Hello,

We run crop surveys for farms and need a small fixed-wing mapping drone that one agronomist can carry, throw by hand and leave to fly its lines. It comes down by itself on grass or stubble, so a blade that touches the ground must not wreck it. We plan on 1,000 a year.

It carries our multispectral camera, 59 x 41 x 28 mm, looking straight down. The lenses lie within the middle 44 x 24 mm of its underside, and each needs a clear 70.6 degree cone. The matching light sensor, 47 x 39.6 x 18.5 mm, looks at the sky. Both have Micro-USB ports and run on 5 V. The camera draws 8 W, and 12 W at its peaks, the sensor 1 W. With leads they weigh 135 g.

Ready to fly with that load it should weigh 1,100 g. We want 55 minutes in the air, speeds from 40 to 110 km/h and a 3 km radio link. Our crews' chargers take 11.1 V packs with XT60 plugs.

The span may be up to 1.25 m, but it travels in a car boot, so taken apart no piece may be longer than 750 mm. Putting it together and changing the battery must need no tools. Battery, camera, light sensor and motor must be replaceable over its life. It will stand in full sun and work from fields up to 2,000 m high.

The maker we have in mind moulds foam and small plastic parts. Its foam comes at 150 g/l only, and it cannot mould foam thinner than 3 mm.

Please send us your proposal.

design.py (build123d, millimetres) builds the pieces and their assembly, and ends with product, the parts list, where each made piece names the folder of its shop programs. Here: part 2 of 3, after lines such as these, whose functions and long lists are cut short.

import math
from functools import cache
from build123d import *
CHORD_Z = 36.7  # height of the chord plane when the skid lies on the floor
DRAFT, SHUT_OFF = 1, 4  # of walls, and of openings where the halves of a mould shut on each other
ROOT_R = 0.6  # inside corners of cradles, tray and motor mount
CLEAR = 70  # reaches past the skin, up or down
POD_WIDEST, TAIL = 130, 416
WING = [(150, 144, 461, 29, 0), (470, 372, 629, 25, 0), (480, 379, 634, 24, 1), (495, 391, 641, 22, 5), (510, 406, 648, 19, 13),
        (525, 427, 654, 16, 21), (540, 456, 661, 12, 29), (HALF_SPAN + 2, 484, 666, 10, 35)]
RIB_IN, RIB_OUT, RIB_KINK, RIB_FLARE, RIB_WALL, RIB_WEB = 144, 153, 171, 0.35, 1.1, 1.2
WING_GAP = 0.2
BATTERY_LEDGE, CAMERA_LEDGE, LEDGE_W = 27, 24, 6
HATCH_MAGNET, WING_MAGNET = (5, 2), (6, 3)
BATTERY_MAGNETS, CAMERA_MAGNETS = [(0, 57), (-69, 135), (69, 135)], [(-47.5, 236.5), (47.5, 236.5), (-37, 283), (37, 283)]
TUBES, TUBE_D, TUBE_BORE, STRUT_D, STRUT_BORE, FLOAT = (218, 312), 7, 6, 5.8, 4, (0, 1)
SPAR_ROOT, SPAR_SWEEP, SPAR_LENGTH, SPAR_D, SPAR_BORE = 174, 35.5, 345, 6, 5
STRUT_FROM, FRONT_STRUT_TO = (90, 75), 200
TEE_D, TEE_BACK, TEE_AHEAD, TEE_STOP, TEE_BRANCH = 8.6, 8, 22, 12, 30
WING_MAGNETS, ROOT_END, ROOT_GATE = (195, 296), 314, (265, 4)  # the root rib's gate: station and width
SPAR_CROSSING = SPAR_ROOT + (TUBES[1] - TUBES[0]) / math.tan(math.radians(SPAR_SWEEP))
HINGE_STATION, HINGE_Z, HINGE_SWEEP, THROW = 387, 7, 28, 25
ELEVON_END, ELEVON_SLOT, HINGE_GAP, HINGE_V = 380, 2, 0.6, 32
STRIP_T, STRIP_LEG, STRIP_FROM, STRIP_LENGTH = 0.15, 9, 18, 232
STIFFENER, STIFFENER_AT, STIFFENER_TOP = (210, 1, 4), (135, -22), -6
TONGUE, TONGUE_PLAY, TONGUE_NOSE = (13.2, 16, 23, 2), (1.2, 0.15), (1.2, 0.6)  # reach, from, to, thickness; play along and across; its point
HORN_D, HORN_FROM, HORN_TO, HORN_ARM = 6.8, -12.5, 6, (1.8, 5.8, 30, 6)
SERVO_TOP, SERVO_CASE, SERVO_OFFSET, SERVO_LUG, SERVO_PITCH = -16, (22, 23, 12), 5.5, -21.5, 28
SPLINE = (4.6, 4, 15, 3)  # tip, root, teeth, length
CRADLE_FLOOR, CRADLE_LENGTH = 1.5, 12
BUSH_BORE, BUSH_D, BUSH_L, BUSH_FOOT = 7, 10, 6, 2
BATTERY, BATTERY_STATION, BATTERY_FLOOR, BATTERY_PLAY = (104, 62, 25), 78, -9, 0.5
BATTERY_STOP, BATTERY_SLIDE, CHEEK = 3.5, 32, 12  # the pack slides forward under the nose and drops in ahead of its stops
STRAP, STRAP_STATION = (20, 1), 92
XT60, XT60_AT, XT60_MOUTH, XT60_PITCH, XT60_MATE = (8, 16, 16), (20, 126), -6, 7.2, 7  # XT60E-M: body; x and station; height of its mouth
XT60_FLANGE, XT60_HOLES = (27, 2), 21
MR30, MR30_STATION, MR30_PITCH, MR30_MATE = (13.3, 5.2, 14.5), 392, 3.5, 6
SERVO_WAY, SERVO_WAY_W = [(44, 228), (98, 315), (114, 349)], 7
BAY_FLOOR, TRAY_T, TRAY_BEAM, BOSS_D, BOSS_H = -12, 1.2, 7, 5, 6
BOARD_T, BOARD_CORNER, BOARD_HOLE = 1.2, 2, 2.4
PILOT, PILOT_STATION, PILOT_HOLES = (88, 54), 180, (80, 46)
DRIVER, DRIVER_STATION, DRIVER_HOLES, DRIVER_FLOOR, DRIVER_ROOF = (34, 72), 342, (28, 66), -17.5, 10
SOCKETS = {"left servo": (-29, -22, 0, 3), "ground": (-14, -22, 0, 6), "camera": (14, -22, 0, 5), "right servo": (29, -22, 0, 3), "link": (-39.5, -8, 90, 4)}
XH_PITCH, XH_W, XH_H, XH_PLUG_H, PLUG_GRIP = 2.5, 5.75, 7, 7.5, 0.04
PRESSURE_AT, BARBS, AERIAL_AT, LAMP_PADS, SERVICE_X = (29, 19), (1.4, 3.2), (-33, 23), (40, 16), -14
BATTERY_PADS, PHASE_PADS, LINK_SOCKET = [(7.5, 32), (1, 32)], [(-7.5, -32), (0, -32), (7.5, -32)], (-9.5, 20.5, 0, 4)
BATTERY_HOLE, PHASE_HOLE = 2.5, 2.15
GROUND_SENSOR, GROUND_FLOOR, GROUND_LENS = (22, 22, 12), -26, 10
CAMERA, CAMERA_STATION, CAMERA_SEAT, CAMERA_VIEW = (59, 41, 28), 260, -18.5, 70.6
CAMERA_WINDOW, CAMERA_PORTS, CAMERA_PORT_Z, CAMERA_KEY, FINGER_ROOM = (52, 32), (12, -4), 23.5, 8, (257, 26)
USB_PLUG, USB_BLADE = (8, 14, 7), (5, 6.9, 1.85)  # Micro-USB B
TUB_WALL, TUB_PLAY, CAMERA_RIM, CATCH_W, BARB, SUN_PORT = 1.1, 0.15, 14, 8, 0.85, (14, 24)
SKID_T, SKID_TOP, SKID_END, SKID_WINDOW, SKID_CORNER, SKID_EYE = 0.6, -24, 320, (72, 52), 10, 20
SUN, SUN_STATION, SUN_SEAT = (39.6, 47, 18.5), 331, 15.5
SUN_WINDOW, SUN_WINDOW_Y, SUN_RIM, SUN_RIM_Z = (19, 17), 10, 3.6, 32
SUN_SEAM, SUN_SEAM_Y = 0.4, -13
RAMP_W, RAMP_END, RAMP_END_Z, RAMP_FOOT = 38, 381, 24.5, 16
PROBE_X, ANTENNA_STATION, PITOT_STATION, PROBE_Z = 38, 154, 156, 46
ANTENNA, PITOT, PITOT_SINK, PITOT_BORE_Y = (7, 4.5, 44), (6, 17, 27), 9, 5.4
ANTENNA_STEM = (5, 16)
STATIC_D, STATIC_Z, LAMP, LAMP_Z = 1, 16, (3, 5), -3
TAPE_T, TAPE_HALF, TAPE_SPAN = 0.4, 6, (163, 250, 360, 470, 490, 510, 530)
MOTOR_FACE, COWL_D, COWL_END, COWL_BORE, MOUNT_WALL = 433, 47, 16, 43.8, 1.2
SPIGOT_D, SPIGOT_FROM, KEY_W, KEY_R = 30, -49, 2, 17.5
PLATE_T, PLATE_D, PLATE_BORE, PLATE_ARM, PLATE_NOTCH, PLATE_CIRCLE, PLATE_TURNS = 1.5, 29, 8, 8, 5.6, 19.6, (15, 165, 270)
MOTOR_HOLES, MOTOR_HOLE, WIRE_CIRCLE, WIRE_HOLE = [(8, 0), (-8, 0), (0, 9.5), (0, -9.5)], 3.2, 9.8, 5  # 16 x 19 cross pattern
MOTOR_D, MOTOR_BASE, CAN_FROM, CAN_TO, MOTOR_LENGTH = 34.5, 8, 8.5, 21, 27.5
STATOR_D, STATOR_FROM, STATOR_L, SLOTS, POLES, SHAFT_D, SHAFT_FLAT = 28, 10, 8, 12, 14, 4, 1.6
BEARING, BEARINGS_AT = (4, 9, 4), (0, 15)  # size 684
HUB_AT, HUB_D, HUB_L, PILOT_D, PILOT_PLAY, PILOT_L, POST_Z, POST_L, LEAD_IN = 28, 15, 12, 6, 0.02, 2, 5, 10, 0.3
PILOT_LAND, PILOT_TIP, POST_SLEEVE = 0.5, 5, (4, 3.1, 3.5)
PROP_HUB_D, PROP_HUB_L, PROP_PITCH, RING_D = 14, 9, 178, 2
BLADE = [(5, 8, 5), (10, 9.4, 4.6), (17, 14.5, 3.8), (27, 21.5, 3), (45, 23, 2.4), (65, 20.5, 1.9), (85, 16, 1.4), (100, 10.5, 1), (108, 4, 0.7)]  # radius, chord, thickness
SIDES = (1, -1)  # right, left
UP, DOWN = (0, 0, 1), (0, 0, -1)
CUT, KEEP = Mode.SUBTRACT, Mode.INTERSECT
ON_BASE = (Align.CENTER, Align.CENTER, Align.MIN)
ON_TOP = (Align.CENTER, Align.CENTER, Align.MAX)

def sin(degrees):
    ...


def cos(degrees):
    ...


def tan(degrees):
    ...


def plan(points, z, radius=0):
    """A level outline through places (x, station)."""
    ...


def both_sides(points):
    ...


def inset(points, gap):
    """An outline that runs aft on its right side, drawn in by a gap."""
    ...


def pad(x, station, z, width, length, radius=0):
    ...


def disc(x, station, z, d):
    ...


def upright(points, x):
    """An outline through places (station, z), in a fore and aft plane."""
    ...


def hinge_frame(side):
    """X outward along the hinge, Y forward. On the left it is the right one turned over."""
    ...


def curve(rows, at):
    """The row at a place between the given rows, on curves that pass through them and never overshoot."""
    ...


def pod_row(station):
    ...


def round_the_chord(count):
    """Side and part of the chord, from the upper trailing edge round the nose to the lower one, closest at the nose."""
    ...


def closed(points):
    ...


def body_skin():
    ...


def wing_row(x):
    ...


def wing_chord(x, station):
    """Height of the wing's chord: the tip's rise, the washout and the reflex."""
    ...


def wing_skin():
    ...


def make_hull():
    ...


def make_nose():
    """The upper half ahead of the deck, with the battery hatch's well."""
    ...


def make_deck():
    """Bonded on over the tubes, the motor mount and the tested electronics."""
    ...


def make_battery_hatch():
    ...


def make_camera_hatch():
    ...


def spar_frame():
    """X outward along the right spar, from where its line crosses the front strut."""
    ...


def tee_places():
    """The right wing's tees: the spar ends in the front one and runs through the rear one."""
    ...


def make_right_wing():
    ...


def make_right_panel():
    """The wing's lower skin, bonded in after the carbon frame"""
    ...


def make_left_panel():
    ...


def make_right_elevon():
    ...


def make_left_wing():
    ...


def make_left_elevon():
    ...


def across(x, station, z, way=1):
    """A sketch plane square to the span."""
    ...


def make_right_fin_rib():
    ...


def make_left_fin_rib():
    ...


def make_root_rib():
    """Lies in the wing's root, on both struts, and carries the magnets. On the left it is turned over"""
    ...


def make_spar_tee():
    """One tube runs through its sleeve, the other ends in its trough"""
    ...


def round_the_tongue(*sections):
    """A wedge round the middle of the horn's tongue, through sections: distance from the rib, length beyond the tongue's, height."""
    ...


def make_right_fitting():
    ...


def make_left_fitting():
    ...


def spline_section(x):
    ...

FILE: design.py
def horn_bores():
    """The 15-tooth socket for the servo's spline, and the screw's bore."""
    seat = HORN_FROM + SPLINE[3]
    screw = Solid.make_cylinder(1.1, 3, Plane.YZ.offset(seat)).fuse(Solid.make_cone(2.15, 2.4, HORN_TO + 6 - seat - 3, Plane.YZ.offset(seat + 3)))
    return Solid.extrude(spline_section(HORN_FROM), (SPLINE[3], 0, 0)), screw


@cache
def make_horn():
    """The hub lies along X on the hinge line; the arm runs aft beside the rib, and its tongue enters the elevon's fitting."""
    inner, outer, length, height = HORN_ARM
    reach, *_, thick = TONGUE
    along_rib = Plane.XY.rotated((0, 0, HINGE_SWEEP))
    with BuildPart() as horn:
        with Locations(Plane.YZ.offset(HORN_FROM)):
            Cylinder(HORN_D / 2, HORN_TO - HORN_FROM, align=ON_BASE)
        extrude(along_rib * plan([(inner, 2), (inner + 2, 3), (outer, 9), (outer, length), (inner, length)], 0), height / 2, both=True)
        point, tip = TONGUE_NOSE
        add(round_the_tongue((outer - 1, 0, thick), (reach - point, 0, thick), (reach, -point, tip)).rotate(Axis.Z, HINGE_SWEEP))
        chamfer(horn.edges().filter_by(GeomType.CIRCLE).sort_by(Axis.X)[0], LEAD_IN)
        add(horn_bores(), mode=CUT)
    return horn.part


@cache
def make_right_servo_cradle():
    """The servo's lugs are screwed to its two bosses. Its bush reaches into the fin rib and bears the horn, so that the servo's shaft carries torque only"""
    floor, foot = -SERVO_CASE[2] / 2 - 0.1, -SERVO_LUG - BUSH_L
    with BuildPart() as cradle:
        with BuildSketch(Plane.YZ):
            with Locations((0, floor - CRADLE_FLOOR / 2)):
                Rectangle(SERVO_PITCH + 5, CRADLE_FLOOR)
        extrude(amount=-CRADLE_LENGTH, taper=0.6)
        for y in (-SERVO_PITCH / 2, SERVO_PITCH / 2):
            with BuildSketch(Plane.YZ):
                with Locations((y, (floor - 0.5) / 2)):
                    Rectangle(1.6, 0.5 - floor)
            extrude(amount=-7, taper=DRAFT)
            with Locations(across(0, -y, 0, -1)):
                Cone(2.35, 2.2, 7, align=ON_BASE)
                Cylinder(0.88, 7, align=ON_BASE, mode=CUT)
        arm = [(0, 0, SERVO_PITCH + 5, CRADLE_FLOOR), (foot + BUSH_FOOT, SERVO_OFFSET, BUSH_BORE + 1, CRADLE_FLOOR - 0.35)]
        add(Solid.make_loft([Wire.make_rect(width, height, across(x, aft, floor - CRADLE_FLOOR / 2)) for x, aft, width, height in arm], ruled=True))
        with Locations((foot, -SERVO_OFFSET, floor - CRADLE_FLOOR / 2)):
            Box(BUSH_FOOT, BUSH_BORE, -floor, align=(Align.MIN, Align.CENTER, Align.MIN))
        with Locations(across(foot, SERVO_OFFSET, 0)):
            Cone(BUSH_D / 2 + 0.06, BUSH_D / 2, BUSH_L, align=ON_BASE)
            Cylinder(BUSH_BORE / 2, BUSH_L, align=ON_BASE, mode=CUT)
        chamfer(cradle.faces().sort_by(Axis.X)[-1].inner_wires()[0].edges(), LEAD_IN)
    return cradle.part


def make_left_servo_cradle():
    return mirror(make_right_servo_cradle(), Plane.XY)


def motor_frame():
    """Z aft along the shaft from the motor's face, Y up."""
    return Plane(origin=(0, -MOTOR_FACE, 0), x_dir=(1, 0, 0), z_dir=(0, -1, 0))


def plate_screws():
    return [(PLATE_CIRCLE * cos(turn), PLATE_CIRCLE * sin(turn)) for turn in PLATE_TURNS]


@cache
def make_motor_mount():
    """Its spigot is bonded all round between hull and deck. The driver's cooling air leaves through it, and the motor comes out aft with its plate."""
    cowl, spigot, bore, front = COWL_D / 2, SPIGOT_D / 2, COWL_BORE / 2, TAIL - MOTOR_FACE
    floor, lean = front + MOUNT_WALL, 0.35
    with BuildPart() as mount:
        with BuildSketch(Plane.XZ) as wall:
            Polygon((spigot - lean / 2 - MOUNT_WALL, SPIGOT_FROM), (spigot - lean / 2, SPIGOT_FROM), (spigot + lean / 2, front), (cowl, front),
                    (cowl - lean, COWL_END), (bore + lean, COWL_END), (bore, floor), (spigot + lean / 2 - MOUNT_WALL, floor), align=None)
            _, (spigot_root, _), (mouth, cowl_root), _ = (level.sort_by(Axis.X) for level in wall.vertices().group_by(Axis.Y))
            fillet([spigot_root, cowl_root], ROOT_R)
            fillet(wall.vertices().sort_by_distance(mouth)[0], ROOT_R + MOUNT_WALL)
        revolve(axis=Axis.Z)
        # Keys that take the motor's torque into the foam
        with BuildSketch(Plane.XY.offset(front)):
            with Locations(*[(0, side * (KEY_R + spigot - 0.8) / 2) for side in (1, -1)]):
                Rectangle(KEY_W, KEY_R - spigot + 0.6)
        extrude(amount=SPIGOT_FROM + 4 - front, taper=0.6)
        # Bosses for the motor's plate
        with Locations(*[(x, y, -PLATE_T) for x, y in plate_screws()]):
            Cone(BOSS_D / 2 + 0.45, BOSS_D / 2 + 0.3, -PLATE_T - floor, align=ON_TOP)
            Cone(0.82, 0.9, BOSS_H, align=ON_TOP, mode=CUT)
        with Locations(*[(x, y, front) for x, y in plate_screws()]):
            Cone(1.6, 1.45, -front - PLATE_T - BOSS_H - MOUNT_WALL, align=ON_BASE, mode=CUT)
        # The cowl is cut away over the motor
        with BuildSketch(Plane.XZ) as opening:
            Polygon((-17, 0), (17, 0), (21, COWL_END + 1), (-21, COWL_END + 1), align=None)
            fillet(opening.vertices().group_by(Axis.Y)[0], 5)
        extrude(amount=-cowl, mode=CUT)
    return mount.part


@cache
def make_motor_plate():
    """The tips of its arms centre it in the cowl, and the air passes between them. The leads lie clear in its notches"""
    with BuildPart() as plate:
        with BuildSketch():
            Circle(PLATE_D / 2)
            for turn in PLATE_TURNS:
                Rectangle(COWL_D / 2, PLATE_ARM, rotation=turn, align=(Align.MIN, Align.CENTER))
            Circle(COWL_BORE / 2, mode=KEEP)
            Circle(PLATE_BORE / 2, mode=CUT)
            with Locations(*MOTOR_HOLES):  # M3 on the motor's 16 x 19 cross
                Circle(MOTOR_HOLE / 2, mode=CUT)
            with PolarLocations(WIRE_CIRCLE, 4, 45):
                SlotCenterPoint((PLATE_D / 2, 0), (0, 0), PLATE_NOTCH, mode=CUT)
            with Locations(*plate_screws()):
                Circle(BOARD_HOLE / 2, mode=CUT)
        extrude(amount=PLATE_T)
    return plate.part


def wall_roots(part, z, way=1):
    """The edges where walls rise (1) or hang (-1) from a plate's face at that height."""
    walls = [face for face in part.faces() if way * (face.center().Z - z) > 0.1]
    return [edge for face in walls for edge in face.edges() if abs(edge.center().Z - z) < 0.01]


def tub(size, height, window, rim=None):
    """A cradle for a box that stands on z = 0, with a window in its floor, and a rim if its outline is given."""
    width, length = size[0] + 2 * TUB_PLAY, size[1] + 2 * TUB_PLAY
    with BuildPart() as cradle:
        extrude(pad(0, 0, -TUB_WALL, width + 2 * TUB_WALL, length + 2 * TUB_WALL, 4), height + TUB_WALL, taper=-DRAFT)
        fillet(cradle.edges().group_by(Axis.Z)[0], ROOT_R + TUB_WALL)
        if rim:
            extrude(rim, -TUB_WALL)
            fillet(wall_roots(cradle.part, height - TUB_WALL, -1), ROOT_R)
        extrude(pad(0, 0, 0, width, length, 4 - TUB_WALL), height, taper=-DRAFT, mode=CUT)
        fillet(wall_roots(cradle.part, 0), ROOT_R)
        extrude(pad(0, 0, -TUB_WALL, *window, 2), TUB_WALL, mode=CUT)
    return cradle.part


def make_camera_cradle():
    """If the camera is turned round, its front plug meets the key and the hatch won't shut"""
    wall = CAMERA[0] / 2 + TUB_PLAY + TUB_WALL / 2 + CAMERA_RIM * tan(DRAFT)
    with BuildPart() as cradle:
        add(tub(CAMERA, CAMERA_RIM, CAMERA_WINDOW))
        extrude(pad(-wall, CAMERA_PORTS[0] + 1, CAMERA_RIM, TUB_WALL - 0.05, CAMERA_KEY), CAMERA[2] - CAMERA_RIM, taper=0.6)
    return cradle.part


def ramp_plane():
    """The slope behind the light sensor, in its cradle."""
    start, end = SUN[1] / 2 + SUN_RIM, RAMP_END - SUN_STATION
    return Plane(origin=(0, -start, SUN_RIM_Z - SUN_SEAT), x_dir=(1, 0, 0), z_dir=(0, RAMP_END_Z - SUN_RIM_Z, end - start))


def ramp_outline(z, gap):
    """Round the ramp, in the cradle, drawn in by a gap."""
    return plan(inset(both_sides([(SUN[0] / 2 + SUN_RIM - 1, SUN[1] / 2 + 0.6), (RAMP_W / 2, RAMP_END - SUN_STATION)]), gap), z)


@cache
def make_sensor_cradle():
    rim, foot = SUN_RIM_Z - SUN_SEAT, RAMP_FOOT - SUN_SEAT
    with BuildPart() as hollow:
        extrude(ramp_outline(foot, 0.3 + TUB_WALL), rim - foot - TUB_WALL - 0.5, taper=DRAFT)
        split(bisect_by=ramp_plane().offset(-TUB_WALL - 0.5), keep=Keep.BOTTOM)
        fillet(hollow.edges() - hollow.faces().sort_by(Axis.Z)[0].edges(), ROOT_R)
    with BuildSketch(Plane.XY.offset(rim)) as frame:
        Rectangle(SUN[0] + 2 * SUN_RIM, SUN[1] + 2 * SUN_RIM)
        fillet(frame.vertices().group_by(Axis.Y)[-1], 5)
    with BuildPart() as cradle:
        extrude(ramp_outline(foot, 0.3), rim - foot - 0.1, taper=-DRAFT)
        split(bisect_by=ramp_plane(), keep=Keep.BOTTOM)
        extrude(ramp_plane() * pad(0, 15, -0.5, RAMP_W - 3.5, 30), 1, mode=CUT)  # leaves a rail at each side
        add(hollow.part, mode=CUT)
        add(tub(SUN, rim, SUN_PORT, frame.sketch))
        add(catch_slots(), mode=CUT)
    return cradle.part


def catch_slots():
    """The sensor's catches snap under the cradle's rim through these"""
    return [Solid.extrude_taper(pad(side * (SUN[0] / 2 + 1), 0, -TUB_WALL - 1, 5.4, CATCH_W + 3.8), (0, 0, SUN_RIM_Z - SUN_SEAT + 1), SHUT_OFF) for side in (1, -1)]


def tray(size, holes):
    """A frame with four bosses for a board"""
    with BuildPart() as frame:
        with BuildSketch():
            RectangleRounded(*size, 3)
            RectangleRounded(size[0] - 2 * TRAY_BEAM, size[1] - 2 * TRAY_BEAM, 4, mode=CUT)
        extrude(amount=TRAY_T)
        with GridLocations(*holes, 2, 2):
            Cone(BOSS_D / 2 + 0.1, BOSS_D / 2, BOSS_H, align=ON_BASE)
            with Locations((0, 0, BOSS_H)):
                Cone(0.82, 0.9, BOSS_H, align=ON_TOP, mode=CUT)
    return frame.part


@cache
def make_pilot_tray():
    """Carries the autopilot, and on two beams ahead of it the battery, whose strap goes round them, and the battery's socket"""
    front, back = (BATTERY_STATION + way * BATTERY[1] / 2 - PILOT_STATION for way in (-1, 1))
    (x, socket), beam, rail = (XT60_AT[0], XT60_AT[1] - PILOT_STATION), PILOT_HOLES[0] / 2, BATTERY_FLOOR - BAY_FLOOR
    bridge = XT60[0] + 6
    with BuildPart() as frame:
        add(tray(PILOT, PILOT_HOLES))
        for side in SIDES:
            extrude(pad(side * beam, (front + 3 - PILOT[1] / 2) / 2, 0, TRAY_BEAM, 3 - PILOT[1] / 2 - front), TRAY_T)
            extrude(pad(side * beam, (front + back) / 2 + 1, TRAY_T, TRAY_T, BATTERY[1]), rail - TRAY_T)
            extrude(pad(side * beam, back + BATTERY_PLAY + 0.9, TRAY_T, TRAY_BEAM - 1.6, 1.8), rail + BATTERY_STOP - TRAY_T, taper=DRAFT)
        extrude([pad(0, STRAP_STATION - PILOT_STATION, 0, 2 * beam, TRAY_BEAM), pad(0, socket, 0, 2 * beam, bridge)], TRAY_T)
        for way in (-1, 1):
            extrude(pad(0, socket + way * (bridge / 2 - 1.4), TRAY_T, 2 * beam, TRAY_T), rail + 0.5, taper=DRAFT)
        fillet(wall_roots(frame.part, TRAY_T), ROOT_R)
        with Locations(*[(x + way * XT60_HOLES / 2, -socket, TRAY_T) for way in (-1, 1)]):
            Cone(2.1, 2.25, BOSS_H, align=ON_TOP)
            Cylinder(0.86, BOSS_H, align=ON_TOP, mode=CUT)
        extrude(pad(x, socket, 0, XT60[2] + 0.3, XT60[0] + 0.3), TRAY_T, mode=CUT)
    return frame.part


def make_driver_tray():
    return tray(DRIVER, DRIVER_HOLES)


def board(size, holes):
    with BuildPart() as plate:
        with BuildSketch():
            RectangleRounded(*size, BOARD_CORNER)
            with GridLocations(*holes, 2, 2):
                Circle(BOARD_HOLE / 2, mode=CUT)
        extrude(amount=BOARD_T)
    return plate.part


def make_autopilot():
    return board(PILOT, PILOT_HOLES)


def make_motor_driver():
    with BuildPart() as plate:
        add(board(DRIVER, DRIVER_HOLES))
        for pads, d in ((BATTERY_PADS, BATTERY_HOLE), (PHASE_PADS, PHASE_HOLE)):
            with Locations(*pads):
                Hole(d / 2)
    return plate.part


def pitot_inlet():
    return Solid.make_cone(0.7, 0.8, 5, Plane(origin=(0, PITOT_BORE_Y, PITOT[2] - 4), z_dir=(0, 1, 0)))


def static_ports():
    return Solid.make_cylinder(STATIC_D / 2, 2 * PITOT[0], Plane(origin=(-PITOT[0], -PITOT_BORE_Y, STATIC_Z), z_dir=(1, 0, 0)))


@cache
def make_pitot_probe():
    """A blade with a ram hole into its front bore and a static port in each flank into its rear one; a tube is bonded into each bore.
    The flanks' suction is a fixed part of the ram pressure, which the autopilot allows for. The status lamp in the middle bore lights it up."""
    width, length, height = PITOT
    with BuildPart() as probe:
        with BuildSketch(Plane.XY.offset(-PITOT_SINK)):
            SlotOverall(length, width, rotation=90)
        extrude(amount=height + PITOT_SINK, taper=0.6)
        fillet(probe.edges().group_by(Axis.Z)[-1], 1.5)
        with Locations(*[(0, way * PITOT_BORE_Y, -PITOT_SINK) for way in (1, -1)]):
            Cone(1.6, 1.3, height + PITOT_SINK - 2.5, align=ON_BASE, mode=CUT)
        with Locations((0, 0, -PITOT_SINK)):
            Cone(LAMP[0] / 2 + 0.2, LAMP[0] / 2 - 0.15, height + PITOT_SINK - 2.5, align=ON_BASE, mode=CUT)
        add([pitot_inlet(), static_ports()], mode=CUT)
    return probe.part


def belly():
    """The hull's underside where the skid lies."""
    return body_skin() & Solid.extrude(pad(0, SKID_END / 2, SKID_TOP + 2, 300, SKID_END + 10), (0, 0, -CLEAR))


@cache
def make_skid():
    """Takes the landings. It is formed from 0.8 mm sheet and drawn at its least thickness"""
    with BuildPart() as skid:
        add(scale(belly(), (1.005, 1, 1), about=(0, 0, 0), mode=Mode.PRIVATE).moved(Location((0, SKID_T / 2, -SKID_T))))
        extrude(pad(0, SKID_END / 2, SKID_TOP, 300, SKID_END), CLEAR, dir=DOWN, mode=KEEP)
        add(belly(), mode=CUT)
        extrude([pad(0, CAMERA_STATION, -CLEAR, *SKID_WINDOW, SKID_CORNER), disc(0, PILOT_STATION, -CLEAR, SKID_EYE)], CLEAR, mode=CUT)
    return skid.part


@cache
def make_hinge_strip():
    """Film folded to a V; its legs are bonded to wing and elevon. The fold is the hinge, and holds a loose wing's elevon within 4 degrees of neutral."""
    with BuildPart() as strip:
        with BuildSketch(Plane.YZ):
            with BuildLine():
                r = HINGE_GAP - STRIP_T / 2
                fold = CenterArc((0, 0), r, 0, 180 - HINGE_V)
                Line((r, -STRIP_LEG), fold @ 0)
                Line(fold @ 1, fold @ 1 + (fold % 1) * STRIP_LEG)
            trace(line_width=STRIP_T)
        extrude(amount=STRIP_LENGTH / 2, both=True)
    return strip.part


@cache
def make_propeller_hub():
    """Clamped on the shaft's two flats by the screws that the rubber rings hook over. The short cone centres the propeller, and lets it tip off when a blade meets the ground."""
    body, pilot, bore = HUB_D / 2, PILOT_D / 2 - PILOT_PLAY, SHAFT_D / 2
    with BuildPart() as hub:
        with BuildSketch(Plane.XZ):
            Polygon((bore + LEAD_IN, 0), (body - LEAD_IN, 0), (body, LEAD_IN), (body, HUB_L - LEAD_IN), (body - LEAD_IN, HUB_L), (pilot, HUB_L),
                    (pilot, HUB_L + PILOT_LAND), (PILOT_TIP / 2, HUB_L + PILOT_L), (bore, HUB_L + PILOT_L), (bore, LEAD_IN), align=None)
        revolve(axis=Axis.Z)
        with Locations(Plane(origin=(0, 0, POST_Z), z_dir=(0, 1, 0))):
            Cylinder(1.5, HUB_D, mode=CUT)  # M3
    return hub.part


# ---------------------------------------------------------------- bought
def tape(skin, zone):
    """Guard tape laid on the front of a skin, within a zone."""
    with BuildPart() as layer:
        add(skin.moved(Location((0, TAPE_T, 0))))
        add(zone, mode=KEEP)
        add(skin, mode=CUT)
    return layer.part


@cache
def make_nose_tape():
    line = [(station, pod_row(station)[3]) for station in (-5, 22, 47, 78, 105, 130, 160)]
    zone = upright([(s, z + TAPE_HALF) for s, z in line] + [(s, z - TAPE_HALF) for s, z in line[::-1]], -RIB_IN - 3)
    return tape(body_skin(), Solid.extrude(zone, (2 * RIB_IN + 6, 0, 0)))

@cache
def make_right_tape():
    def section(x):
        front = wing_row(x)[0]
        z, half = wing_chord(x, front), TAPE_HALF * wing_row(x)[2] / WING[0][3]
        return upright([(front - 10, z - half), (front + 30, z - half), (front + 30, z + 1.5 * half), (front - 10, z + 1.5 * half)], x).outer_wire()

    return tape(wing_skin(), Solid.make_loft([section(x) for x in TAPE_SPAN], ruled=True))


def make_left_tape():
    return mirror(make_right_tape(), Plane.YZ)


def carbon_tube(d, bore, length):
    with BuildPart() as tube:
        with BuildSketch(Plane.YZ):
            Circle(d / 2)
            Circle(bore / 2, mode=CUT)
        extrude(amount=length)
        chamfer(tube.edges().filter_by(GeomType.CIRCLE), min(LEAD_IN, (d - bore) / 6))
    return tube.part


def make_cross_tube():
    return carbon_tube(TUBE_D, TUBE_BORE, 2 * (RIB_OUT - RIB_WEB))


def make_front_strut():
    return carbon_tube(STRUT_D, STRUT_BORE, FRONT_STRUT_TO - STRUT_FROM[0])


def make_rear_strut():
    return carbon_tube(STRUT_D, STRUT_BORE, SPAR_CROSSING - TEE_STOP - STRUT_FROM[1])


def make_spar():
    return carbon_tube(SPAR_D, SPAR_BORE, SPAR_LENGTH)


def make_stiffener():
    with BuildPart() as strip:
        Box(*STIFFENER, align=ON_TOP)
    return strip.part


def magnet(d, height):
    with BuildPart() as body:
        Cylinder(d / 2, height, align=ON_BASE)
        chamfer(body.edges().filter_by(GeomType.CIRCLE), 0.15)
    return body.part


def make_hatch_magnet():
    return magnet(*HATCH_MAGNET)


def make_wing_magnet():
    return magnet(*WING_MAGNET)


def screw(d, length, head_d, head_h, key=0):
    """With a hexagon socket of that key, or else a cross recess."""
    with BuildPart() as body:
        Cylinder(head_d / 2, head_h, align=ON_BASE)
        fillet(body.edges().sort_by(Axis.Z)[-1], 0.3 if key else head_h / 2)
        Cylinder(d / 2, length, align=ON_TOP)
        chamfer(body.edges().sort_by(Axis.Z)[0], 0.12 * d)
        with BuildSketch(Plane.XY.offset(head_h)):
            if key:
                RegularPolygon(key / 2, 6, major_radius=False)
            else:
                with PolarLocations(0, 2, angular_range=180):
                    Rectangle(head_d / 2, d / 4)
        extrude(amount=-head_h / 2, mode=CUT)
    return body.part


def make_tapping_screw():
    return screw(2.2, 6.5, 4.2, 1.8)


def make_horn_screw():
    return screw(2, 8, 4, 1.6)


def make_motor_screw():
    return screw(3, 5, 5.5, 3, key=2.5)


def make_post_screw():
    return screw(3, POST_L, 5.5, 3, key=2.5)


def make_post_sleeve():
    """Stands on the hub and keeps the rubber rings off the screw's thread. It ends short of the head, so that the screw's point bears on the shaft."""
    d, bore, length = POST_SLEEVE
    with BuildPart() as spacer:
        Cylinder(d / 2, length, align=ON_BASE)
        Hole(bore / 2)
    return spacer.part


def make_servo_case():
    height, length, thick = SERVO_CASE
    with BuildPart() as case:
        with BuildSketch(Plane.YZ.offset(SERVO_TOP)):
            with Locations((SERVO_OFFSET, 0)):
                RectangleRounded(length, thick, 1)
        extrude(amount=-height)
        with BuildSketch(Plane.YZ.offset(SERVO_TOP)):
            Circle(5.5)
            SlotCenterPoint((4, 0), (7, 0), 5)
        extrude(amount=3)
        with BuildSketch(Plane.YZ.offset(SERVO_LUG)):
            with Locations((SERVO_OFFSET, 0)):
                RectangleRounded(SERVO_PITCH + 4.5, thick - 1, 1)
                with GridLocations(SERVO_PITCH, 0, 2, 1):
                    Circle(1.2, mode=CUT)
        extrude(amount=1.5)
        with Locations(Plane.YZ.offset(SERVO_TOP - 2)):
            Cylinder(SPLINE[1] / 2 + 0.03, 5, align=ON_BASE, mode=CUT)
    return case.part


def make_servo_output():
    with BuildPart() as shaft:
        with Locations(Plane.YZ.offset(HORN_FROM)):
            Cylinder(SPLINE[1] / 2, HORN_FROM - SERVO_TOP + 1.9, align=ON_TOP)
        extrude(spline_section(HORN_FROM), SPLINE[3], dir=(1, 0, 0))
        with Locations(Plane.YZ.offset(HORN_FROM + SPLINE[3])):
            Cylinder(1, 6.5, align=ON_TOP, mode=CUT)  # M2
    return shaft.part


def make_motor_base():
    with BuildPart() as base:
        Cylinder(MOTOR_D / 2, MOTOR_BASE, align=ON_BASE)
        chamfer(base.edges().sort_by(Axis.Z)[0], 1)
        with Locations((0, 0, 4.5)):
            Cylinder(MOTOR_D / 2 - 1.5, MOTOR_BASE, align=ON_BASE, mode=CUT)
        Cylinder(5.5, BEARINGS_AT[1] + BEARING[2], align=ON_BASE)
        Cylinder(3.6, MOTOR_LENGTH, align=ON_BASE, mode=CUT)
        with Locations(*[(0, 0, z) for z in BEARINGS_AT]):
            Cylinder(BEARING[1] / 2, BEARING[2], align=ON_BASE, mode=CUT)
        with Locations(*MOTOR_HOLES):
            Cylinder(1.5, 5, align=ON_BASE, mode=CUT)  # M3
        with PolarLocations(WIRE_CIRCLE, 4, 45):
            Cylinder(WIRE_HOLE / 2, 5, align=ON_BASE, mode=CUT)
        with PolarLocations(MOTOR_D / 2, 8):
            with Locations((0, 0, 4)):
                Box(6, 8, 3.6, mode=CUT)
    return base.part


def make_motor_stator():
    with BuildPart() as stack:
        with BuildSketch():
            Circle(STATOR_D / 2)
            Circle(STATOR_D / 2 - 1, mode=CUT)
            with PolarLocations(STATOR_D / 2, SLOTS, 180 / SLOTS):
                Rectangle(4, 1.5, mode=CUT)
            with PolarLocations(10, SLOTS):
                Rectangle(7, 2)
            Circle(7.2)
            Circle(5.5, mode=CUT)
        extrude(amount=STATOR_L)
    return stack.part


def make_motor_coil():
    with BuildPart() as coil:
        with BuildSketch(Plane.YZ.offset(8.6)):
            RectangleRounded(3.7, STATOR_L + 3, 1.4)
            Rectangle(2, STATOR_L, mode=CUT)
        extrude(amount=4.1)
    return coil.part


def make_motor_bearing():
    with BuildPart() as bearing:
        with BuildSketch():
            Circle(BEARING[1] / 2)
            Circle(BEARING[0] / 2 + 0.01, mode=CUT)
        extrude(amount=BEARING[2])
        with BuildSketch(Plane.XY, Plane.XY.offset(BEARING[2])):
            Circle(3.8)
            Circle(2.8, mode=CUT)
        extrude(amount=0.3, both=True, mode=CUT)
    return bearing.part


def make_motor_can():
    with BuildPart() as can:
        with BuildSketch(Plane.XY.offset(CAN_FROM)):
            Circle(MOTOR_D / 2)
            Circle(MOTOR_D / 2 - 1, mode=CUT)
        extrude(amount=CAN_TO - CAN_FROM)
    return can.part


def make_motor_magnet():
    with BuildPart() as pole:
        with BuildSketch(Plane.XZ):
            with Locations((STATOR_D / 2 + 0.3, STATOR_FROM - 0.5)):
                Rectangle((MOTOR_D - STATOR_D) / 2 - 1.3, STATOR_L + 1, align=Align.MIN)
        revolve(axis=Axis.Z, revolution_arc=0.8 * 360 / POLES)
    return pole.part


def make_motor_cap():
    r, seat = MOTOR_D / 2, BEARINGS_AT[1] + BEARING[2]
    with BuildPart() as cap:
        with BuildSketch(Plane.XZ):
            Polygon((2, seat + 0.05), (2.7, seat + 0.05), (4.5, seat + 3), (4.5, 25), (r - 3, 25), (r - 1.5, 23), (r - 1.5, CAN_TO), (r, CAN_TO),
                    (r, 24.5), (r - 3, MOTOR_LENGTH), (2, MOTOR_LENGTH), align=None)
        revolve(axis=Axis.Z)
        with BuildSketch(Plane.XY.offset(CAN_TO + 1.5)):
            with PolarLocations(r - 3.5, 6):
                RectangleRounded(11, 8, 2)
        extrude(amount=6, mode=CUT)
    return cap.part


def make_motor_shaft():
    with BuildPart() as shaft:
        with Locations((0, 0, -2)):
            Cylinder(SHAFT_D / 2 - 0.005, HUB_AT + HUB_L + 2, align=ON_BASE)
        chamfer(shaft.edges().filter_by(GeomType.CIRCLE), LEAD_IN)
        with Locations((0, 0, -0.05)):
            Cylinder(3.2, 0.6, align=ON_TOP)  # circlip
        with Locations(*[(0, side * (SHAFT_FLAT + 1), HUB_AT + POST_Z) for side in (1, -1)]):
            Box(SHAFT_D, 2, 5, mode=CUT)
    return shaft.part


@cache
def make_propeller():
    """8.5 x 7 inch; the blades' rear edges lie nearly in one plane."""
    def section(radius, chord, thick):
        angle = math.degrees(math.atan(PROP_PITCH / (2 * math.pi * radius)))
        depth = chord * sin(angle)
        plane = Plane(origin=(radius, 0, PROP_HUB_L - 0.5 + radius / 60 - depth / 2), x_dir=(0, cos(angle), sin(angle)), z_dir=(1, 0, 0))
        return closed([plane.from_local_coords(((part - 0.5) * chord, side * thick * (1.25 * math.sqrt(part) * (1 - part) + 0.1 * part), 0)) for side, part in round_the_chord(7)])

    with BuildPart() as propeller:
        Cylinder(PROP_HUB_D / 2, PROP_HUB_L, align=ON_BASE)
        with PolarLocations(0, 2):
            add(Solid.make_loft([section(r, *curve(BLADE, r)) for r in (5, 10, 16, 23, 31, 40, 50, 60, 70, 80, 89, 97, 103, 108)]))
        Cylinder(PILOT_D / 2, PROP_HUB_L, align=ON_BASE, mode=CUT)
    return propeller.part


def rubber_ring(post_r, spread):
    """Stretched from one post over the propeller to the other, so far out on the posts and so far to each side."""
    hook, back = POST_SLEEVE[0] / 2 + RING_D / 2 - 0.1, HUB_L + PROP_HUB_L + RING_D / 2 - 0.2
    half = [(0, post_r, POST_Z - hook), (hook + 0.1, post_r, POST_Z - 0.5), ((hook + spread) / 2, post_r, POST_Z + 6), (spread, post_r - 1.4, back - 1.6), (spread, 4.2, back)]
    side = half + [(x, -y, z) for x, y, z in half[::-1]]
    with BuildPart() as ring:
        with BuildLine():
            path = Spline(*side, *[(-x, y, z) for x, y, z in side[-2:0:-1]], periodic=True)
        for start in (0, 0.25, 0.5, 0.75):
            run = path.edge().trim(start, start + 0.25)
            sweep(Face(Wire.make_circle(RING_D / 2, Plane(origin=run @ 0, z_dir=run % 0))), path=run)
    return ring.part


def make_inner_ring():
    return rubber_ring(HUB_D / 2 + RING_D / 2, 4.5)


def make_outer_ring():
    return rubber_ring(HUB_D / 2 + 1.5 * RING_D, 8)


def make_battery():
    with BuildPart() as pack:
        Box(*BATTERY, align=ON_BASE)
        fillet(pack.edges(), 2.5)
    return pack.part


def make_strap():
    """Round the pack and the tray's beams."""
    def loop(more):
        side, beam, under = BATTERY[0] / 2, PILOT[0] / 2 + 1, BAY_FLOOR - BATTERY_FLOOR
        corners = [(side, BATTERY[2]), (side, 0), (beam, under)]
        outline = Face(Wire.make_polygon([(x, STRAP[0] / 2, z) for x, z in inset(both_sides(corners[::-1]), -more)]))
        return outline.fillet_2d(2.5 + more, outline.vertices())

    with BuildPart() as strap:
        extrude(loop(STRAP[1]), STRAP[0], dir=(0, -1, 0))
        extrude(loop(0), STRAP[0], dir=(0, -1, 0), mode=CUT)
    return strap.part


def keyed_section(width, thick, key, gap=0):
    """XT60 and MR30: keyed by two cut corners."""
    w, h = width / 2, thick / 2
    return plan(inset([(-w, -h), (w - key, -h), (w, key - h), (w, h - key), (w - key, h), (-w, h)], gap), 0)


def power_socket(width, thick, length, mate):
    """Its mouth is at z = 0 and looks up."""
    with BuildPart() as socket:
        extrude(keyed_section(width, thick, thick / 4), -length)
        extrude(keyed_section(width, thick, thick / 4, thick / 10), -mate, mode=CUT)
    return socket.part


def power_plug(width, thick, length, mate):
    with BuildPart() as plug:
        extrude(keyed_section(width, thick, thick / 4), length - mate)
        extrude(keyed_section(width, thick, thick / 4, thick / 10 - PLUG_GRIP / 2), -mate)
    return plug.part


def make_battery_socket():
    with BuildPart() as socket:
        with BuildSketch(Plane.XY.offset(BAY_FLOOR + TRAY_T - XT60_MOUTH)):
            RectangleRounded(XT60_FLANGE[0], XT60[0], 2)
            Rectangle(XT60[2] / 2 + 7, XT60[0] - 1, mode=CUT)
            with GridLocations(XT60_HOLES, 0, 2, 1):
                Circle(BOARD_HOLE / 2, mode=CUT)
        extrude(amount=XT60_FLANGE[1])
        add(power_socket(XT60[2], *XT60[:2], XT60_MATE))
    return socket.part


def make_battery_plug():
    return power_plug(XT60[2], *XT60[:2], XT60_MATE)


def make_motor_socket():
    return power_socket(*MR30, MR30_MATE)


def make_motor_plug():
    return power_plug(*MR30, MR30_MATE)


def xh_section(pins, z, grip=0):
    """JST XH: the plug's outline with its two keys."""
    with BuildSketch(Plane.XY.offset(z)) as outline:
        Rectangle((pins - 1) * XH_PITCH + 3.2 + grip, XH_W - 1.6 + grip)
        with Locations(*[(side * (pins - 1) * XH_PITCH / 2, -XH_W / 4) for side in (1, -1)]):
            Rectangle(1, XH_W / 2)
    return outline.sketch


def xh_socket(pins):
    with BuildPart() as socket:
        Box((pins - 1) * XH_PITCH + 4.9, XH_W, XH_H, align=ON_BASE)
        extrude(xh_section(pins, 2), XH_H, mode=CUT)
    return socket.part


def xh_plug(pins):
    with BuildPart() as plug:
        extrude(xh_section(pins, 2, PLUG_GRIP), XH_PLUG_H)
    return plug.part


def make_servo_socket():
    return xh_socket(3)


def make_servo_plug():
    return xh_plug(3)


def make_signal_socket():
    return xh_socket(4)


def make_signal_plug():
    return xh_plug(4)


def make_payload_socket():
    return xh_socket(5)


def make_payload_plug():
    return xh_plug(5)


def make_serial_socket():
    return xh_socket(6)


def make_serial_plug():
    return xh_plug(6)


def make_usb_plug():
    """A right-angle Micro-USB plug; its blade points to -x."""
    with BuildPart() as plug:
        Box(*USB_PLUG, align=(Align.MIN, Align.CENTER, Align.CENTER))
        fillet(plug.edges().filter_by(Axis.X), 1.5)
        Box(USB_BLADE[0], USB_BLADE[1] + PLUG_GRIP, USB_BLADE[2] + PLUG_GRIP, align=(Align.MAX, Align.CENTER, Align.CENTER))
    return plug.part


def make_camera():
    with BuildPart() as camera:
        with BuildSketch():
            RectangleRounded(*CAMERA[:2], 3)
        extrude(amount=CAMERA[2])
        fillet(camera.edges().group_by(Axis.Z)[0], 1)
        with BuildSketch():
            with Locations((-15, 0)):
                Circle(7)
            with Locations((10, 0)):
                with GridLocations(15, 15, 2, 2):
                    Circle(4.5)
        extrude(amount=-2)
        with Locations((0, 0, CAMERA[2])):
            with GridLocations(5, 0, 9, 1):
                Box(2.5, 30, 2, align=ON_TOP, mode=CUT)
        with Locations(*[(CAMERA[0] / 2, y, CAMERA_PORT_Z) for y in CAMERA_PORTS]):
            Box(*USB_BLADE, align=(Align.MAX, Align.CENTER, Align.CENTER), mode=CUT)
    return camera.part


def make_light_sensor():
    width, length, height = SUN
    with BuildPart() as sensor:
        with BuildSketch():
            RectangleRounded(width, length, 3)
        extrude(amount=height - 1)
        fillet(sensor.edges().filter_by(Plane.XY), 1)
        with BuildSketch(Plane.XY.offset(height - 1)):
            with Locations((0, -1)):
                Rectangle(SUN_WINDOW[0] + 3, length - 5)
        extrude(amount=1)
        with Locations((0, SUN_SEAM_Y, height)):  # seam behind the window
            Box(SUN_WINDOW[0] + 3, SUN_SEAM, SUN_SEAM, align=ON_TOP, mode=CUT)
        with Locations((0, SUN_WINDOW_Y, height)):
            Box(*SUN_WINDOW, 1, align=ON_TOP, mode=CUT)
        top = SUN_RIM_Z - SUN_SEAT - TUB_WALL + 0.28
        catch = Wire.make_polygon([(width / 2 + out, -CATCH_W / 2, top - down) for out, down in ((0, 0), (BARB, 0.6), (BARB, 1), (0, 4))])
        with PolarLocations(0, 2):
            add(Solid.extrude(Face(catch), (0, CATCH_W, 0)))  # sprung catches, ramped both ways
        with Locations((0, 2)):
            Box(USB_BLADE[2], USB_BLADE[1], USB_BLADE[0], align=ON_BASE, mode=CUT)
    return sensor.part


def make_sensor_window():
    with BuildPart() as window:
        Box(*SUN_WINDOW, 1.4, align=ON_BASE)
    return window.part


def make_sensor_lamp():
    with BuildPart() as lamp:
        Box(6, 1.8, 0.8, align=ON_BASE)
    return lamp.part


def make_ground_sensor():
    with BuildPart() as sensor:
        with BuildSketch():
            RectangleRounded(*GROUND_SENSOR[:2], 2)
        extrude(amount=GROUND_SENSOR[2])
        Cylinder(GROUND_LENS / 2, 5, align=ON_TOP)
    return sensor.part


def make_status_lamp():
    with BuildPart() as lamp:
        Cylinder(LAMP[0] / 2, LAMP[1], align=ON_BASE)
        fillet(lamp.edges().sort_by(Axis.Z)[-1], 1.4)
    return lamp.part


def make_antenna():
    foot, top, height = ANTENNA
    with BuildPart() as antenna:
        Cone(foot / 2, top / 2, height, align=ON_BASE)
        fillet(antenna.edges().sort_by(Axis.Z)[-1], 1.8)
        Cylinder(ANTENNA_STEM[0] / 2, ANTENNA_STEM[1], align=ON_TOP)
    return antenna.part


# ---------------------------------------------------------------- places
AIR = Location((0, 0, CHORD_Z))
MOTOR = AIR * motor_frame().location
HUB = MOTOR * Pos(0, 0, HUB_AT)
BATTERY_PORT = AIR * Pos(XT60_AT[0], -XT60_AT[1], XT60_MOUTH) * Rot(0, 0, 180)  # XT60: plus at the square end, on the right; minus at the cut corners
PILOT_TOP, DRIVER_TOP = BAY_FLOOR + BOSS_H + BOARD_T, DRIVER_FLOOR + BOSS_H + BOARD_T
SUN_TOP = SUN_SEAT + SUN[2]


def at(x, station, z):
    return AIR * Pos(x, -station, z)


def hinge_at(side):
    return AIR * hinge_frame(side).location


def sided(side, place):
    """On the left, a piece that is the same above and below is the right one turned over."""
    return AIR * Rot(0, 90 - 90 * side, 0) * place


def upright_on_hinge(side, along, ahead=0, up=0):
    """A place on the hinge line with Y forward and Z up."""
    return hinge_at(side) * Pos(along, ahead, side * up) * Rot(0, 90 - 90 * side, 0)


def sockets(pins):
    """The autopilot's sockets with so many pins, and then the motor driver's."""
    boards = [*((PILOT_STATION, PILOT_TOP, socket) for socket in SOCKETS.values()), (DRIVER_STATION, DRIVER_TOP, LINK_SOCKET)]
    return [at(x, station - y, z) * Rot(0, 0, turn) for station, z, (x, y, turn, count) in boards if count == pins]


def board_screws(station, z, holes):
    return [at(0, station, z) * spot for spot in GridLocations(*holes, 2, 2).local_locations]


def copies(piece, first, last=None):
    return [f"{piece}-{n}" for n in (range(first, last + 1) if last else range(1, first + 1))]


def world(place, point=(0, 0, 0)):
    return [round(v, 2) for v in (place * Pos(point)).position]


def outward(side):
    return [round(v, 4) for v in hinge_frame(side).x_dir]


def cable(d, finish, *corners):
    """A cable in straight runs between corners (x, station, z), bent round each with a radius of three diameters."""
    spots = [Vector(x, -station, z + CHORD_Z) for x, station, z in corners]
    ways = [(b - a).normalized() for a, b in zip(spots, spots[1:])]
    through = [(spots[0], ways[0])]
    for corner, before, after in zip(spots[1:], ways, ways[1:]):
        leg = 3.1 * d * tan(before.get_angle(after) / 2)
        through += [(corner - before * leg, before), (corner + after * leg, after)]
    through.append((spots[-1], ways[-1]))
    return {"d": d, "finish": finish, "through": [["frame", [round(v, 2) for v in p], [round(v, 3) for v in way]] for p, way in through]}


def power_leads():
    """From the pack to its plug, from the socket to the motor driver, and from the driver to the motor."""
    (socket_x, socket), pack = XT60_AT, BATTERY_STATION + BATTERY[1] / 2 - 4
    top, under, flat = BATTERY_FLOOR + BATTERY[2], XT60_MOUTH - XT60[1] - 1.6, DRIVER_TOP + 1.8
    leads = []
    for side, colour, (x, y) in zip(SIDES, ("red silicone", "black silicone"), BATTERY_PADS):
        pin, apart = socket_x + side * XT60_PITCH / 2, side * 1.8
        leads.append(cable(3.2, colour, (pin, pack, top), (pin, pack, top + 11), (pin, socket, top + 11), (pin, socket, XT60_MOUTH + XT60[1] - XT60_MATE)))
        leads.append(cable(3.2, colour, (pin, socket, under), (pin, socket + 20, under), (26 + apart, 190, -18), (33 + apart, 208, -14), (40 + apart, 222, -11),
                           (42 + apart, 293 + apart, flat), (x, 293 + apart, flat), (x, DRIVER_STATION - y, flat)))
    # The phase leads have a loop, so that their plug follows the motor out of the cowl
    r, low, high, plug_end = WIRE_CIRCLE * cos(45), DRIVER_TOP + 2.4, DRIVER_ROOF - 1.4, MR30_STATION + 2 * MR30[2] - MR30_MATE
    for k, (x, y), hole in zip((-1, 0, 1), PHASE_PADS, ((-r, -r), (r, r), (r, -r))):
        pin, start = k * MR30_PITCH, DRIVER_STATION - y
        leads.append(cable(2.6, "black silicone", (x, start, low), (x, start - 20, low), (pin, start - 20, high), (pin, start + 1, high), (pin, MR30_STATION - 4, 0), (pin, MR30_STATION, 0)))
        leads.append(cable(2.6, "black silicone", (pin, plug_end, 0), (pin, plug_end + 4, 0), (hole[0], MOTOR_FACE - 4, hole[1]), (hole[0], MOTOR_FACE + STATOR_FROM - 1.5, hole[1])))
    return leads


def signal_leads():
    def head(name, up=0):
        return SOCKETS[name][0], PILOT_STATION - SOCKETS[name][1], PILOT_TOP + 2 + XH_PLUG_H + up

    link = (LINK_SOCKET[0], DRIVER_STATION - LINK_SOCKET[1], DRIVER_TOP + 2 + XH_PLUG_H)
    sensor = (0, PILOT_STATION + 6)
    leads = [cable(2.5, "grey plastic", link, (*link[:2], 7.5), (-42, 314, 7), (-55, 270, 9), (-52, 215, 14), head("link", 9), head("link")),
             cable(1.6, "grey plastic", head("ground"), head("ground", 5.5), (-5, 210, 10), (-5, 210, -8.5), (*sensor, -8.5), (*sensor, GROUND_FLOOR + GROUND_SENSOR[2]))]
    # Both servo plugs have brown on pin 3 (ground), red on pin 2 (5 V) and orange on pin 1 (signal). The left servo lies turned over, so its lead has a half twist
    for side, name in zip(SIDES, ("right servo", "left servo")):
        x, station, z = head(name)
        for core, colour in zip((-1, 0, 1), ("brown plastic", "red plastic", "orange plastic")):
            pin, apart = x + core * XH_PITCH, core * 1.5
            twist = apart if side < 0 else 0
            way = [(side * (u + apart), s, HINGE_Z + lift) for (u, s), lift in zip(SERVO_WAY, (twist, 0))]
            servo = [hinge_frame(side).from_local_coords((SERVO_TOP - SERVO_CASE[0] - back, SERVO_OFFSET + 6 + apart, 0)) for back in (9, 0)]
            leads.append(cable(1.1, colour, (pin, station, z), (pin, station, z + 5.5 + twist), *way, *[(p.X, -p.Y, HINGE_Z) for p in servo]))
    # Both USB leads have 50 mm of slack: camera and light sensor lift clear before they are unplugged
    port_x, port_z, sun = (CAMERA[0] + USB_PLUG[0]) / 2, CAMERA_SEAT + CAMERA_PORT_Z, SUN_SEAT - 6.2
    front, rear = (CAMERA_STATION - y + way * USB_PLUG[1] / 2 for y, way in zip(CAMERA_PORTS, (-1, 1)))
    leads.append(cable(3, "black rubber", head("camera"), head("camera", 28), (-3, 212, 32.7), (-3, 217, 8), (port_x, 226, 6), (port_x, front, port_z)))
    leads.append(cable(3, "black rubber", (port_x, rear, port_z), (port_x, 285, port_z), (-30, 285, 14), (-30, 304, 8), (0, 304, sun), (0, SUN_STATION - 2 - USB_PLUG[1] / 2, sun)))
    # What runs to the deck has a loop, so that it is plugged in before the deck is lowered
    aerial, stem = (AERIAL_AT[0], PILOT_STATION - AERIAL_AT[1]), (-PROBE_X, ANTENNA_STATION)
    leads.append(cable(1.2, "black rubber", (*aerial, PILOT_TOP + 1), (*aerial, 6), (-14, 184, 14), (-28, 186, 20), (*stem, 22), (*stem, PROBE_Z - ANTENNA_STEM[1])))
    for way, turn, z in ((1, 169, 20), (-1, 180, 23.5)):  # ram and static tube
        barb, bore = (PRESSURE_AT[0] + way * BARBS[0], PILOT_STATION - PRESSURE_AT[1] - way * BARBS[1]), (PROBE_X, PITOT_STATION - way * PITOT_BORE_Y)
        leads.append(cable(2.8, "clear", (*barb, PILOT_TOP + 7), (*barb, 11.5), (-2, turn + 3, z - 9), (-2, bore[1], z), (*bore, z), (*bore, PROBE_Z)))
    for side, colour in zip(SIDES, ("red plastic", "black plastic")):
        foot, lamp, apart = (LAMP_PADS[0] + side * 1.27, PILOT_STATION - LAMP_PADS[1]), (PROBE_X + side * 0.8, PITOT_STATION), side * 0.6
        leads.append(cable(0.8, colour, (*foot, PILOT_TOP), (*foot, 8 + apart), (52, 186, 14 + apart), (56, PITOT_STATION, 20 + apart), (*lamp, 22 + apart), (*lamp, PROBE_Z + LAMP_Z)))
    return leads


def wing_steps(n, hand):
    """A wing is built aside: its carbon frame, the lower skin, tape and elevon."""
    side = SIDES[n - 1]
    spar = [round(v, 4) for v in (side * cos(SPAR_SWEEP), -sin(SPAR_SWEEP), 0)]
    frame = [{"put": [f"Spar-{n}"]},
             {"put": [f"Spar tee-{2 * n - 1}"], "from": [-v for v in spar], "travel": 40},
             {"put": [f"Spar tee-{2 * n}"], "from": spar, "travel": 230},
             {"put": [f"Front strut-{n}", f"Rear strut-{n}"], "from": [-side, 0, 0], "travel": 60},
             {"put": [f"Root rib-{n}"], "from": [-side, 0, 0], "travel": 110},
             {"put": copies("Wing magnet", 3 + 2 * n, 4 + 2 * n), "from": [-side, 0, 0], "travel": 20}]
    elevon = [{"put": [f"{hand} elevon-1"]},
              {"put": [f"Stiffener-{n}"], "from": DOWN, "travel": 20},
              {"put": [f"{hand} fitting-1"], "from": UP, "travel": 20}]
    return [{"group": f"{hand} wing", "steps": [
        {"put": [f"{hand} wing-1"]},
        {"group": f"{hand} frame", "steps": frame}, {"put": [f"@{hand} frame"], "from": DOWN, "travel": 40},
        {"put": [f"{hand} panel-1"], "from": DOWN, "travel": 60},
        {"put": [f"{hand} tape-1"], "from": [0, 1, 0], "travel": 40},
        {"put": [f"Hinge strip-{n}"], "from": [0, -1, 0], "travel": 40},
        {"group": f"{hand} elevon", "steps": elevon}, {"put": [f"@{hand} elevon"], "from": [0, -1, 0], "travel": 60}]},
        {"put": [f"@{hand} wing"], "from": [side, 0, 0], "travel": 110}]


def wing_joins(n, hand):
    wing, elevon, rib, cradle = (f"{hand} {piece}-1" for piece in ("wing", "elevon", "fin rib", "servo cradle"))
    root, front, rear, spar, tees = f"Root rib-{n}", f"Front strut-{n}", f"Rear strut-{n}", f"Spar-{n}", copies("Spar tee", 2 * n - 1, 2 * n)
    fixed, loose = copies("Wing magnet", 2 * n - 1, 2 * n), copies("Wing magnet", 3 + 2 * n, 4 + 2 * n)
    bonded = [(rib, "Hull-1"), (rib, "Nose-1"), *((rib, m) for m in fixed), *((root, m) for m in loose), (cradle, "Hull-1"),
              (front, tees[0]), (spar, tees[0]), (rear, tees[1]), (spar, tees[1]), (root, front), (root, rear),
              (wing, root), (wing, spar), (wing, rear), (wing, f"{hand} panel-1"), (wing, f"{hand} tape-1"), (wing, f"Hinge strip-{n}"), (elevon, f"Hinge strip-{n}"),
              (elevon, f"Stiffener-{n}"), (elevon, f"{hand} fitting-1")]
    return [*([a, b, "glue"] for a, b in bonded), *([a, b, "magnet"] for a, b in zip(fixed, loose))]


def made(name, material, finish, **more):
    return {name: {"folder": name.lower().replace(" ", "_"), "material": material, "finish": finish, **more}}


def bought(name, what, material, finish, grams, **more):
    return {name: {"bought": what, "material": material, "finish": finish, "grams": grams, **more}}


if __name__ == "__main__":
    hatch_magnets = [(x, s, BATTERY_LEDGE) for x, s in BATTERY_MAGNETS] + [(x, s, CAMERA_LEDGE) for x, s in CAMERA_MAGNETS]
    posts = [HUB * Pos(0, k * (SHAFT_FLAT + POST_L), POST_Z) * Rot(-90 * k, 0, 0) for k in SIDES]
    root_x = RIB_OUT + WING_GAP
    assembly = Compound(children=[
        AIR * make_hull(),  # Hull-1
        AIR * make_nose(),  # Nose-1
        AIR * make_deck(),  # Deck-1
        AIR * make_battery_hatch(),  # Battery hatch-1
        AIR * make_camera_hatch(),  # Camera hatch-1
        *[at(x, s, z - low) * make_hatch_magnet() for low in (HATCH_MAGNET[1], 0) for x, s, z in hatch_magnets],  # Hatch magnet
        AIR * make_skid(),  # Skid-1
        AIR * make_nose_tape(),  # Nose tape-1
        *[at(RIB_WEB - RIB_OUT, s, 0) * make_cross_tube() for s in TUBES],  # Cross tube
        AIR * make_right_fin_rib(),  # Right fin rib-1
        AIR * make_left_fin_rib(),  # Left fin rib-1
        *[AIR * across(k * x, s, 0, k * way).location * make_wing_magnet() for x, way in ((RIB_OUT, -1), (root_x, 1)) for k in SIDES for s in WING_MAGNETS],  # Wing magnet
        AIR * make_right_wing(),  # Right wing-1
        AIR * make_left_wing(),  # Left wing-1
        AIR * make_right_panel(),  # Right panel-1
        AIR * make_left_panel(),  # Left panel-1
        AIR * make_right_tape(),  # Right tape-1
        AIR * make_left_tape(),  # Left tape-1
        *[sided(k, Pos(root_x, 0)) * make_root_rib() for k in SIDES],  # Root rib
        *[sided(k, Pos(STRUT_FROM[0], -TUBES[0])) * make_front_strut() for k in SIDES],  # Front strut
        *[sided(k, Pos(STRUT_FROM[1], -TUBES[1])) * make_rear_strut() for k in SIDES],  # Rear strut
        *[sided(k, spar_frame().location * Pos(TEE_STOP, 0)) * make_spar() for k in SIDES],  # Spar
        *[sided(k, place) * make_spar_tee() for k in SIDES for place in tee_places()],  # Spar tee
        AIR * make_right_elevon(),  # Right elevon-1
        AIR * make_left_elevon(),  # Left elevon-1
        *[upright_on_hinge(k, STRIP_FROM + STRIP_LENGTH / 2) * make_hinge_strip() for k in SIDES],  # Hinge strip
        *[upright_on_hinge(k, *STIFFENER_AT, STIFFENER_TOP) * make_stiffener() for k in SIDES],  # Stiffener
        at(RIB_OUT, HINGE_STATION, HINGE_Z) * make_right_fitting(),  # Right fitting-1
        at(-RIB_OUT, HINGE_STATION, HINGE_Z) * make_left_fitting(),  # Left fitting-1
        hinge_at(1) * Pos(SERVO_LUG, SERVO_OFFSET) * make_right_servo_cradle(),  # Right servo cradle-1
        hinge_at(-1) * Pos(SERVO_LUG, SERVO_OFFSET) * make_left_servo_cradle(),  # Left servo cradle-1
        *[hinge_at(k) * make_servo_case() for k in SIDES],  # Servo case
        *[hinge_at(k) * make_servo_output() for k in SIDES],  # Servo output
        *[hinge_at(k) * Pos(SERVO_LUG + 1.5, SERVO_OFFSET + end * SERVO_PITCH / 2) * Rot(0, 90, 0) * make_tapping_screw() for k in SIDES for end in (-1, 1)],  # Tapping screw
        *[hinge_at(k) * make_horn() for k in SIDES],  # Horn
        *[hinge_at(k) * Pos(HORN_FROM + SPLINE[3] + 3, 0) * Rot(0, 90, 0) * make_horn_screw() for k in SIDES],  # Horn screw
        MOTOR * make_motor_mount(),  # Motor mount-1
        MOTOR * Pos(0, 0, -PLATE_T) * make_motor_plate(),  # Motor plate-1
        *[MOTOR * Pos(x, y) * make_tapping_screw() for x, y in plate_screws()],  # Tapping screw
        *[MOTOR * Pos(x, y, -PLATE_T) * Rot(180, 0, 0) * make_motor_screw() for x, y in MOTOR_HOLES],  # Motor screw
        at(0, MR30_STATION + MR30[2], 0) * Rot(90, 0, 0) * make_motor_socket(),  # Motor socket-1

        at(0, MR30_STATION + MR30[2], 0) * Rot(90, 0, 0) * make_motor_plug(),  # Motor plug-1
        MOTOR * make_motor_base(),  # Motor base-1
        MOTOR * Pos(0, 0, STATOR_FROM) * make_motor_stator(),  # Motor stator-1
        *[MOTOR * Pos(0, 0, STATOR_FROM + STATOR_L / 2) * Rot(0, 0, 360 * k / SLOTS) * make_motor_coil() for k in range(SLOTS)],  # Motor coil
        *[MOTOR * Pos(0, 0, z) * make_motor_bearing() for z in BEARINGS_AT],  # Motor bearing
        MOTOR * make_motor_shaft(),  # Motor shaft-1
        MOTOR * make_motor_cap(),  # Motor cap-1
        MOTOR * make_motor_can(),  # Motor can-1
        *[MOTOR * Rot(0, 0, 360 * k / POLES) * make_motor_magnet() for k in range(POLES)],  # Motor magnet
        HUB * make_propeller_hub(),  # Propeller hub-1
        *[place * make_post_screw() for place in posts],  # Post screw
        *[place * Pos(0, 0, HUB_D / 2 - SHAFT_FLAT - POST_L) * make_post_sleeve() for place in posts],  # Post sleeve
        HUB * Pos(0, 0, HUB_L) * make_propeller(),  # Propeller-1
        HUB * make_inner_ring(),  # Inner ring-1
        HUB * make_outer_ring(),  # Outer ring-1
        at(0, BATTERY_STATION, BATTERY_FLOOR) * make_battery(),  # Battery-1
        at(0, STRAP_STATION, BATTERY_FLOOR) * make_strap(),  # Strap-1
        BATTERY_PORT * make_battery_socket(),  # Battery socket-1
        BATTERY_PORT * make_battery_plug(),  # Battery plug-1
        *[at(*XT60_AT, BAY_FLOOR + TRAY_T + XT60_FLANGE[1]) * Pos(k * XT60_HOLES / 2, 0) * make_tapping_screw() for k in SIDES],  # Tapping screw
        at(0, PILOT_STATION, BAY_FLOOR) * make_pilot_tray(),  # Pilot tray-1
        at(0, PILOT_STATION, PILOT_TOP - BOARD_T) * make_autopilot(),  # Autopilot-1
        *[place * make_tapping_screw() for place in board_screws(PILOT_STATION, PILOT_TOP, PILOT_HOLES)],  # Tapping screw
        *[place * make_servo_socket() for place in sockets(3)],  # Servo socket
        *[place * make_servo_plug() for place in sockets(3)],  # Servo plug
        *[place * make_signal_socket() for place in sockets(4)],  # Signal socket
        *[place * make_signal_plug() for place in sockets(4)],  # Signal plug
        *[place * make_payload_socket() for place in sockets(5)],  # Payload socket
        *[place * make_payload_plug() for place in sockets(5)],  # Payload plug
        *[place * make_serial_socket() for place in sockets(6)],  # Serial socket
        *[place * make_serial_plug() for place in sockets(6)],  # Serial plug
        at(0, DRIVER_STATION, DRIVER_FLOOR) * make_driver_tray(),  # Driver tray-1
        at(0, DRIVER_STATION, DRIVER_TOP - BOARD_T) * make_motor_driver(),  # Motor driver-1
        *[place * make_tapping_screw() for place in board_screws(DRIVER_STATION, DRIVER_TOP, DRIVER_HOLES)],  # Tapping screw
        at(0, PILOT_STATION, GROUND_FLOOR) * make_ground_sensor(),  # Ground sensor-1
        at(0, CAMERA_STATION, CAMERA_SEAT) * make_camera_cradle(),  # Camera cradle-1
        at(0, CAMERA_STATION, CAMERA_SEAT) * make_camera(),  # Camera-1
        *[at(CAMERA[0] / 2, CAMERA_STATION - y, CAMERA_SEAT + CAMERA_PORT_Z) * make_usb_plug() for y in CAMERA_PORTS],  # USB plug
        at(0, SUN_STATION, SUN_SEAT) * make_sensor_cradle(),  # Sensor cradle-1
        at(0, SUN_STATION, SUN_SEAT) * make_light_sensor(),  # Light sensor-1
        at(0, SUN_STATION - SUN_WINDOW_Y, SUN_TOP - 1) * make_sensor_window(),  # Sensor window-1
        at(0, SUN_STATION - SUN[1] / 2 + 2.4, SUN_TOP - 1) * make_sensor_lamp(),  # Sensor lamp-1
        at(0, SUN_STATION - 2, SUN_SEAT) * Rot(0, 90, 0) * make_usb_plug(),  # USB plug-3
        at(-PROBE_X, ANTENNA_STATION, PROBE_Z) * make_antenna(),  # Antenna-1
        at(PROBE_X, PITOT_STATION, PROBE_Z) * make_pitot_probe(),  # Pitot probe-1
        at(PROBE_X, PITOT_STATION, PROBE_Z + LAMP_Z) * make_status_lamp(),  # Status lamp-1
    ])

    HANDS = ((1, "Right"), (2, "Left"))
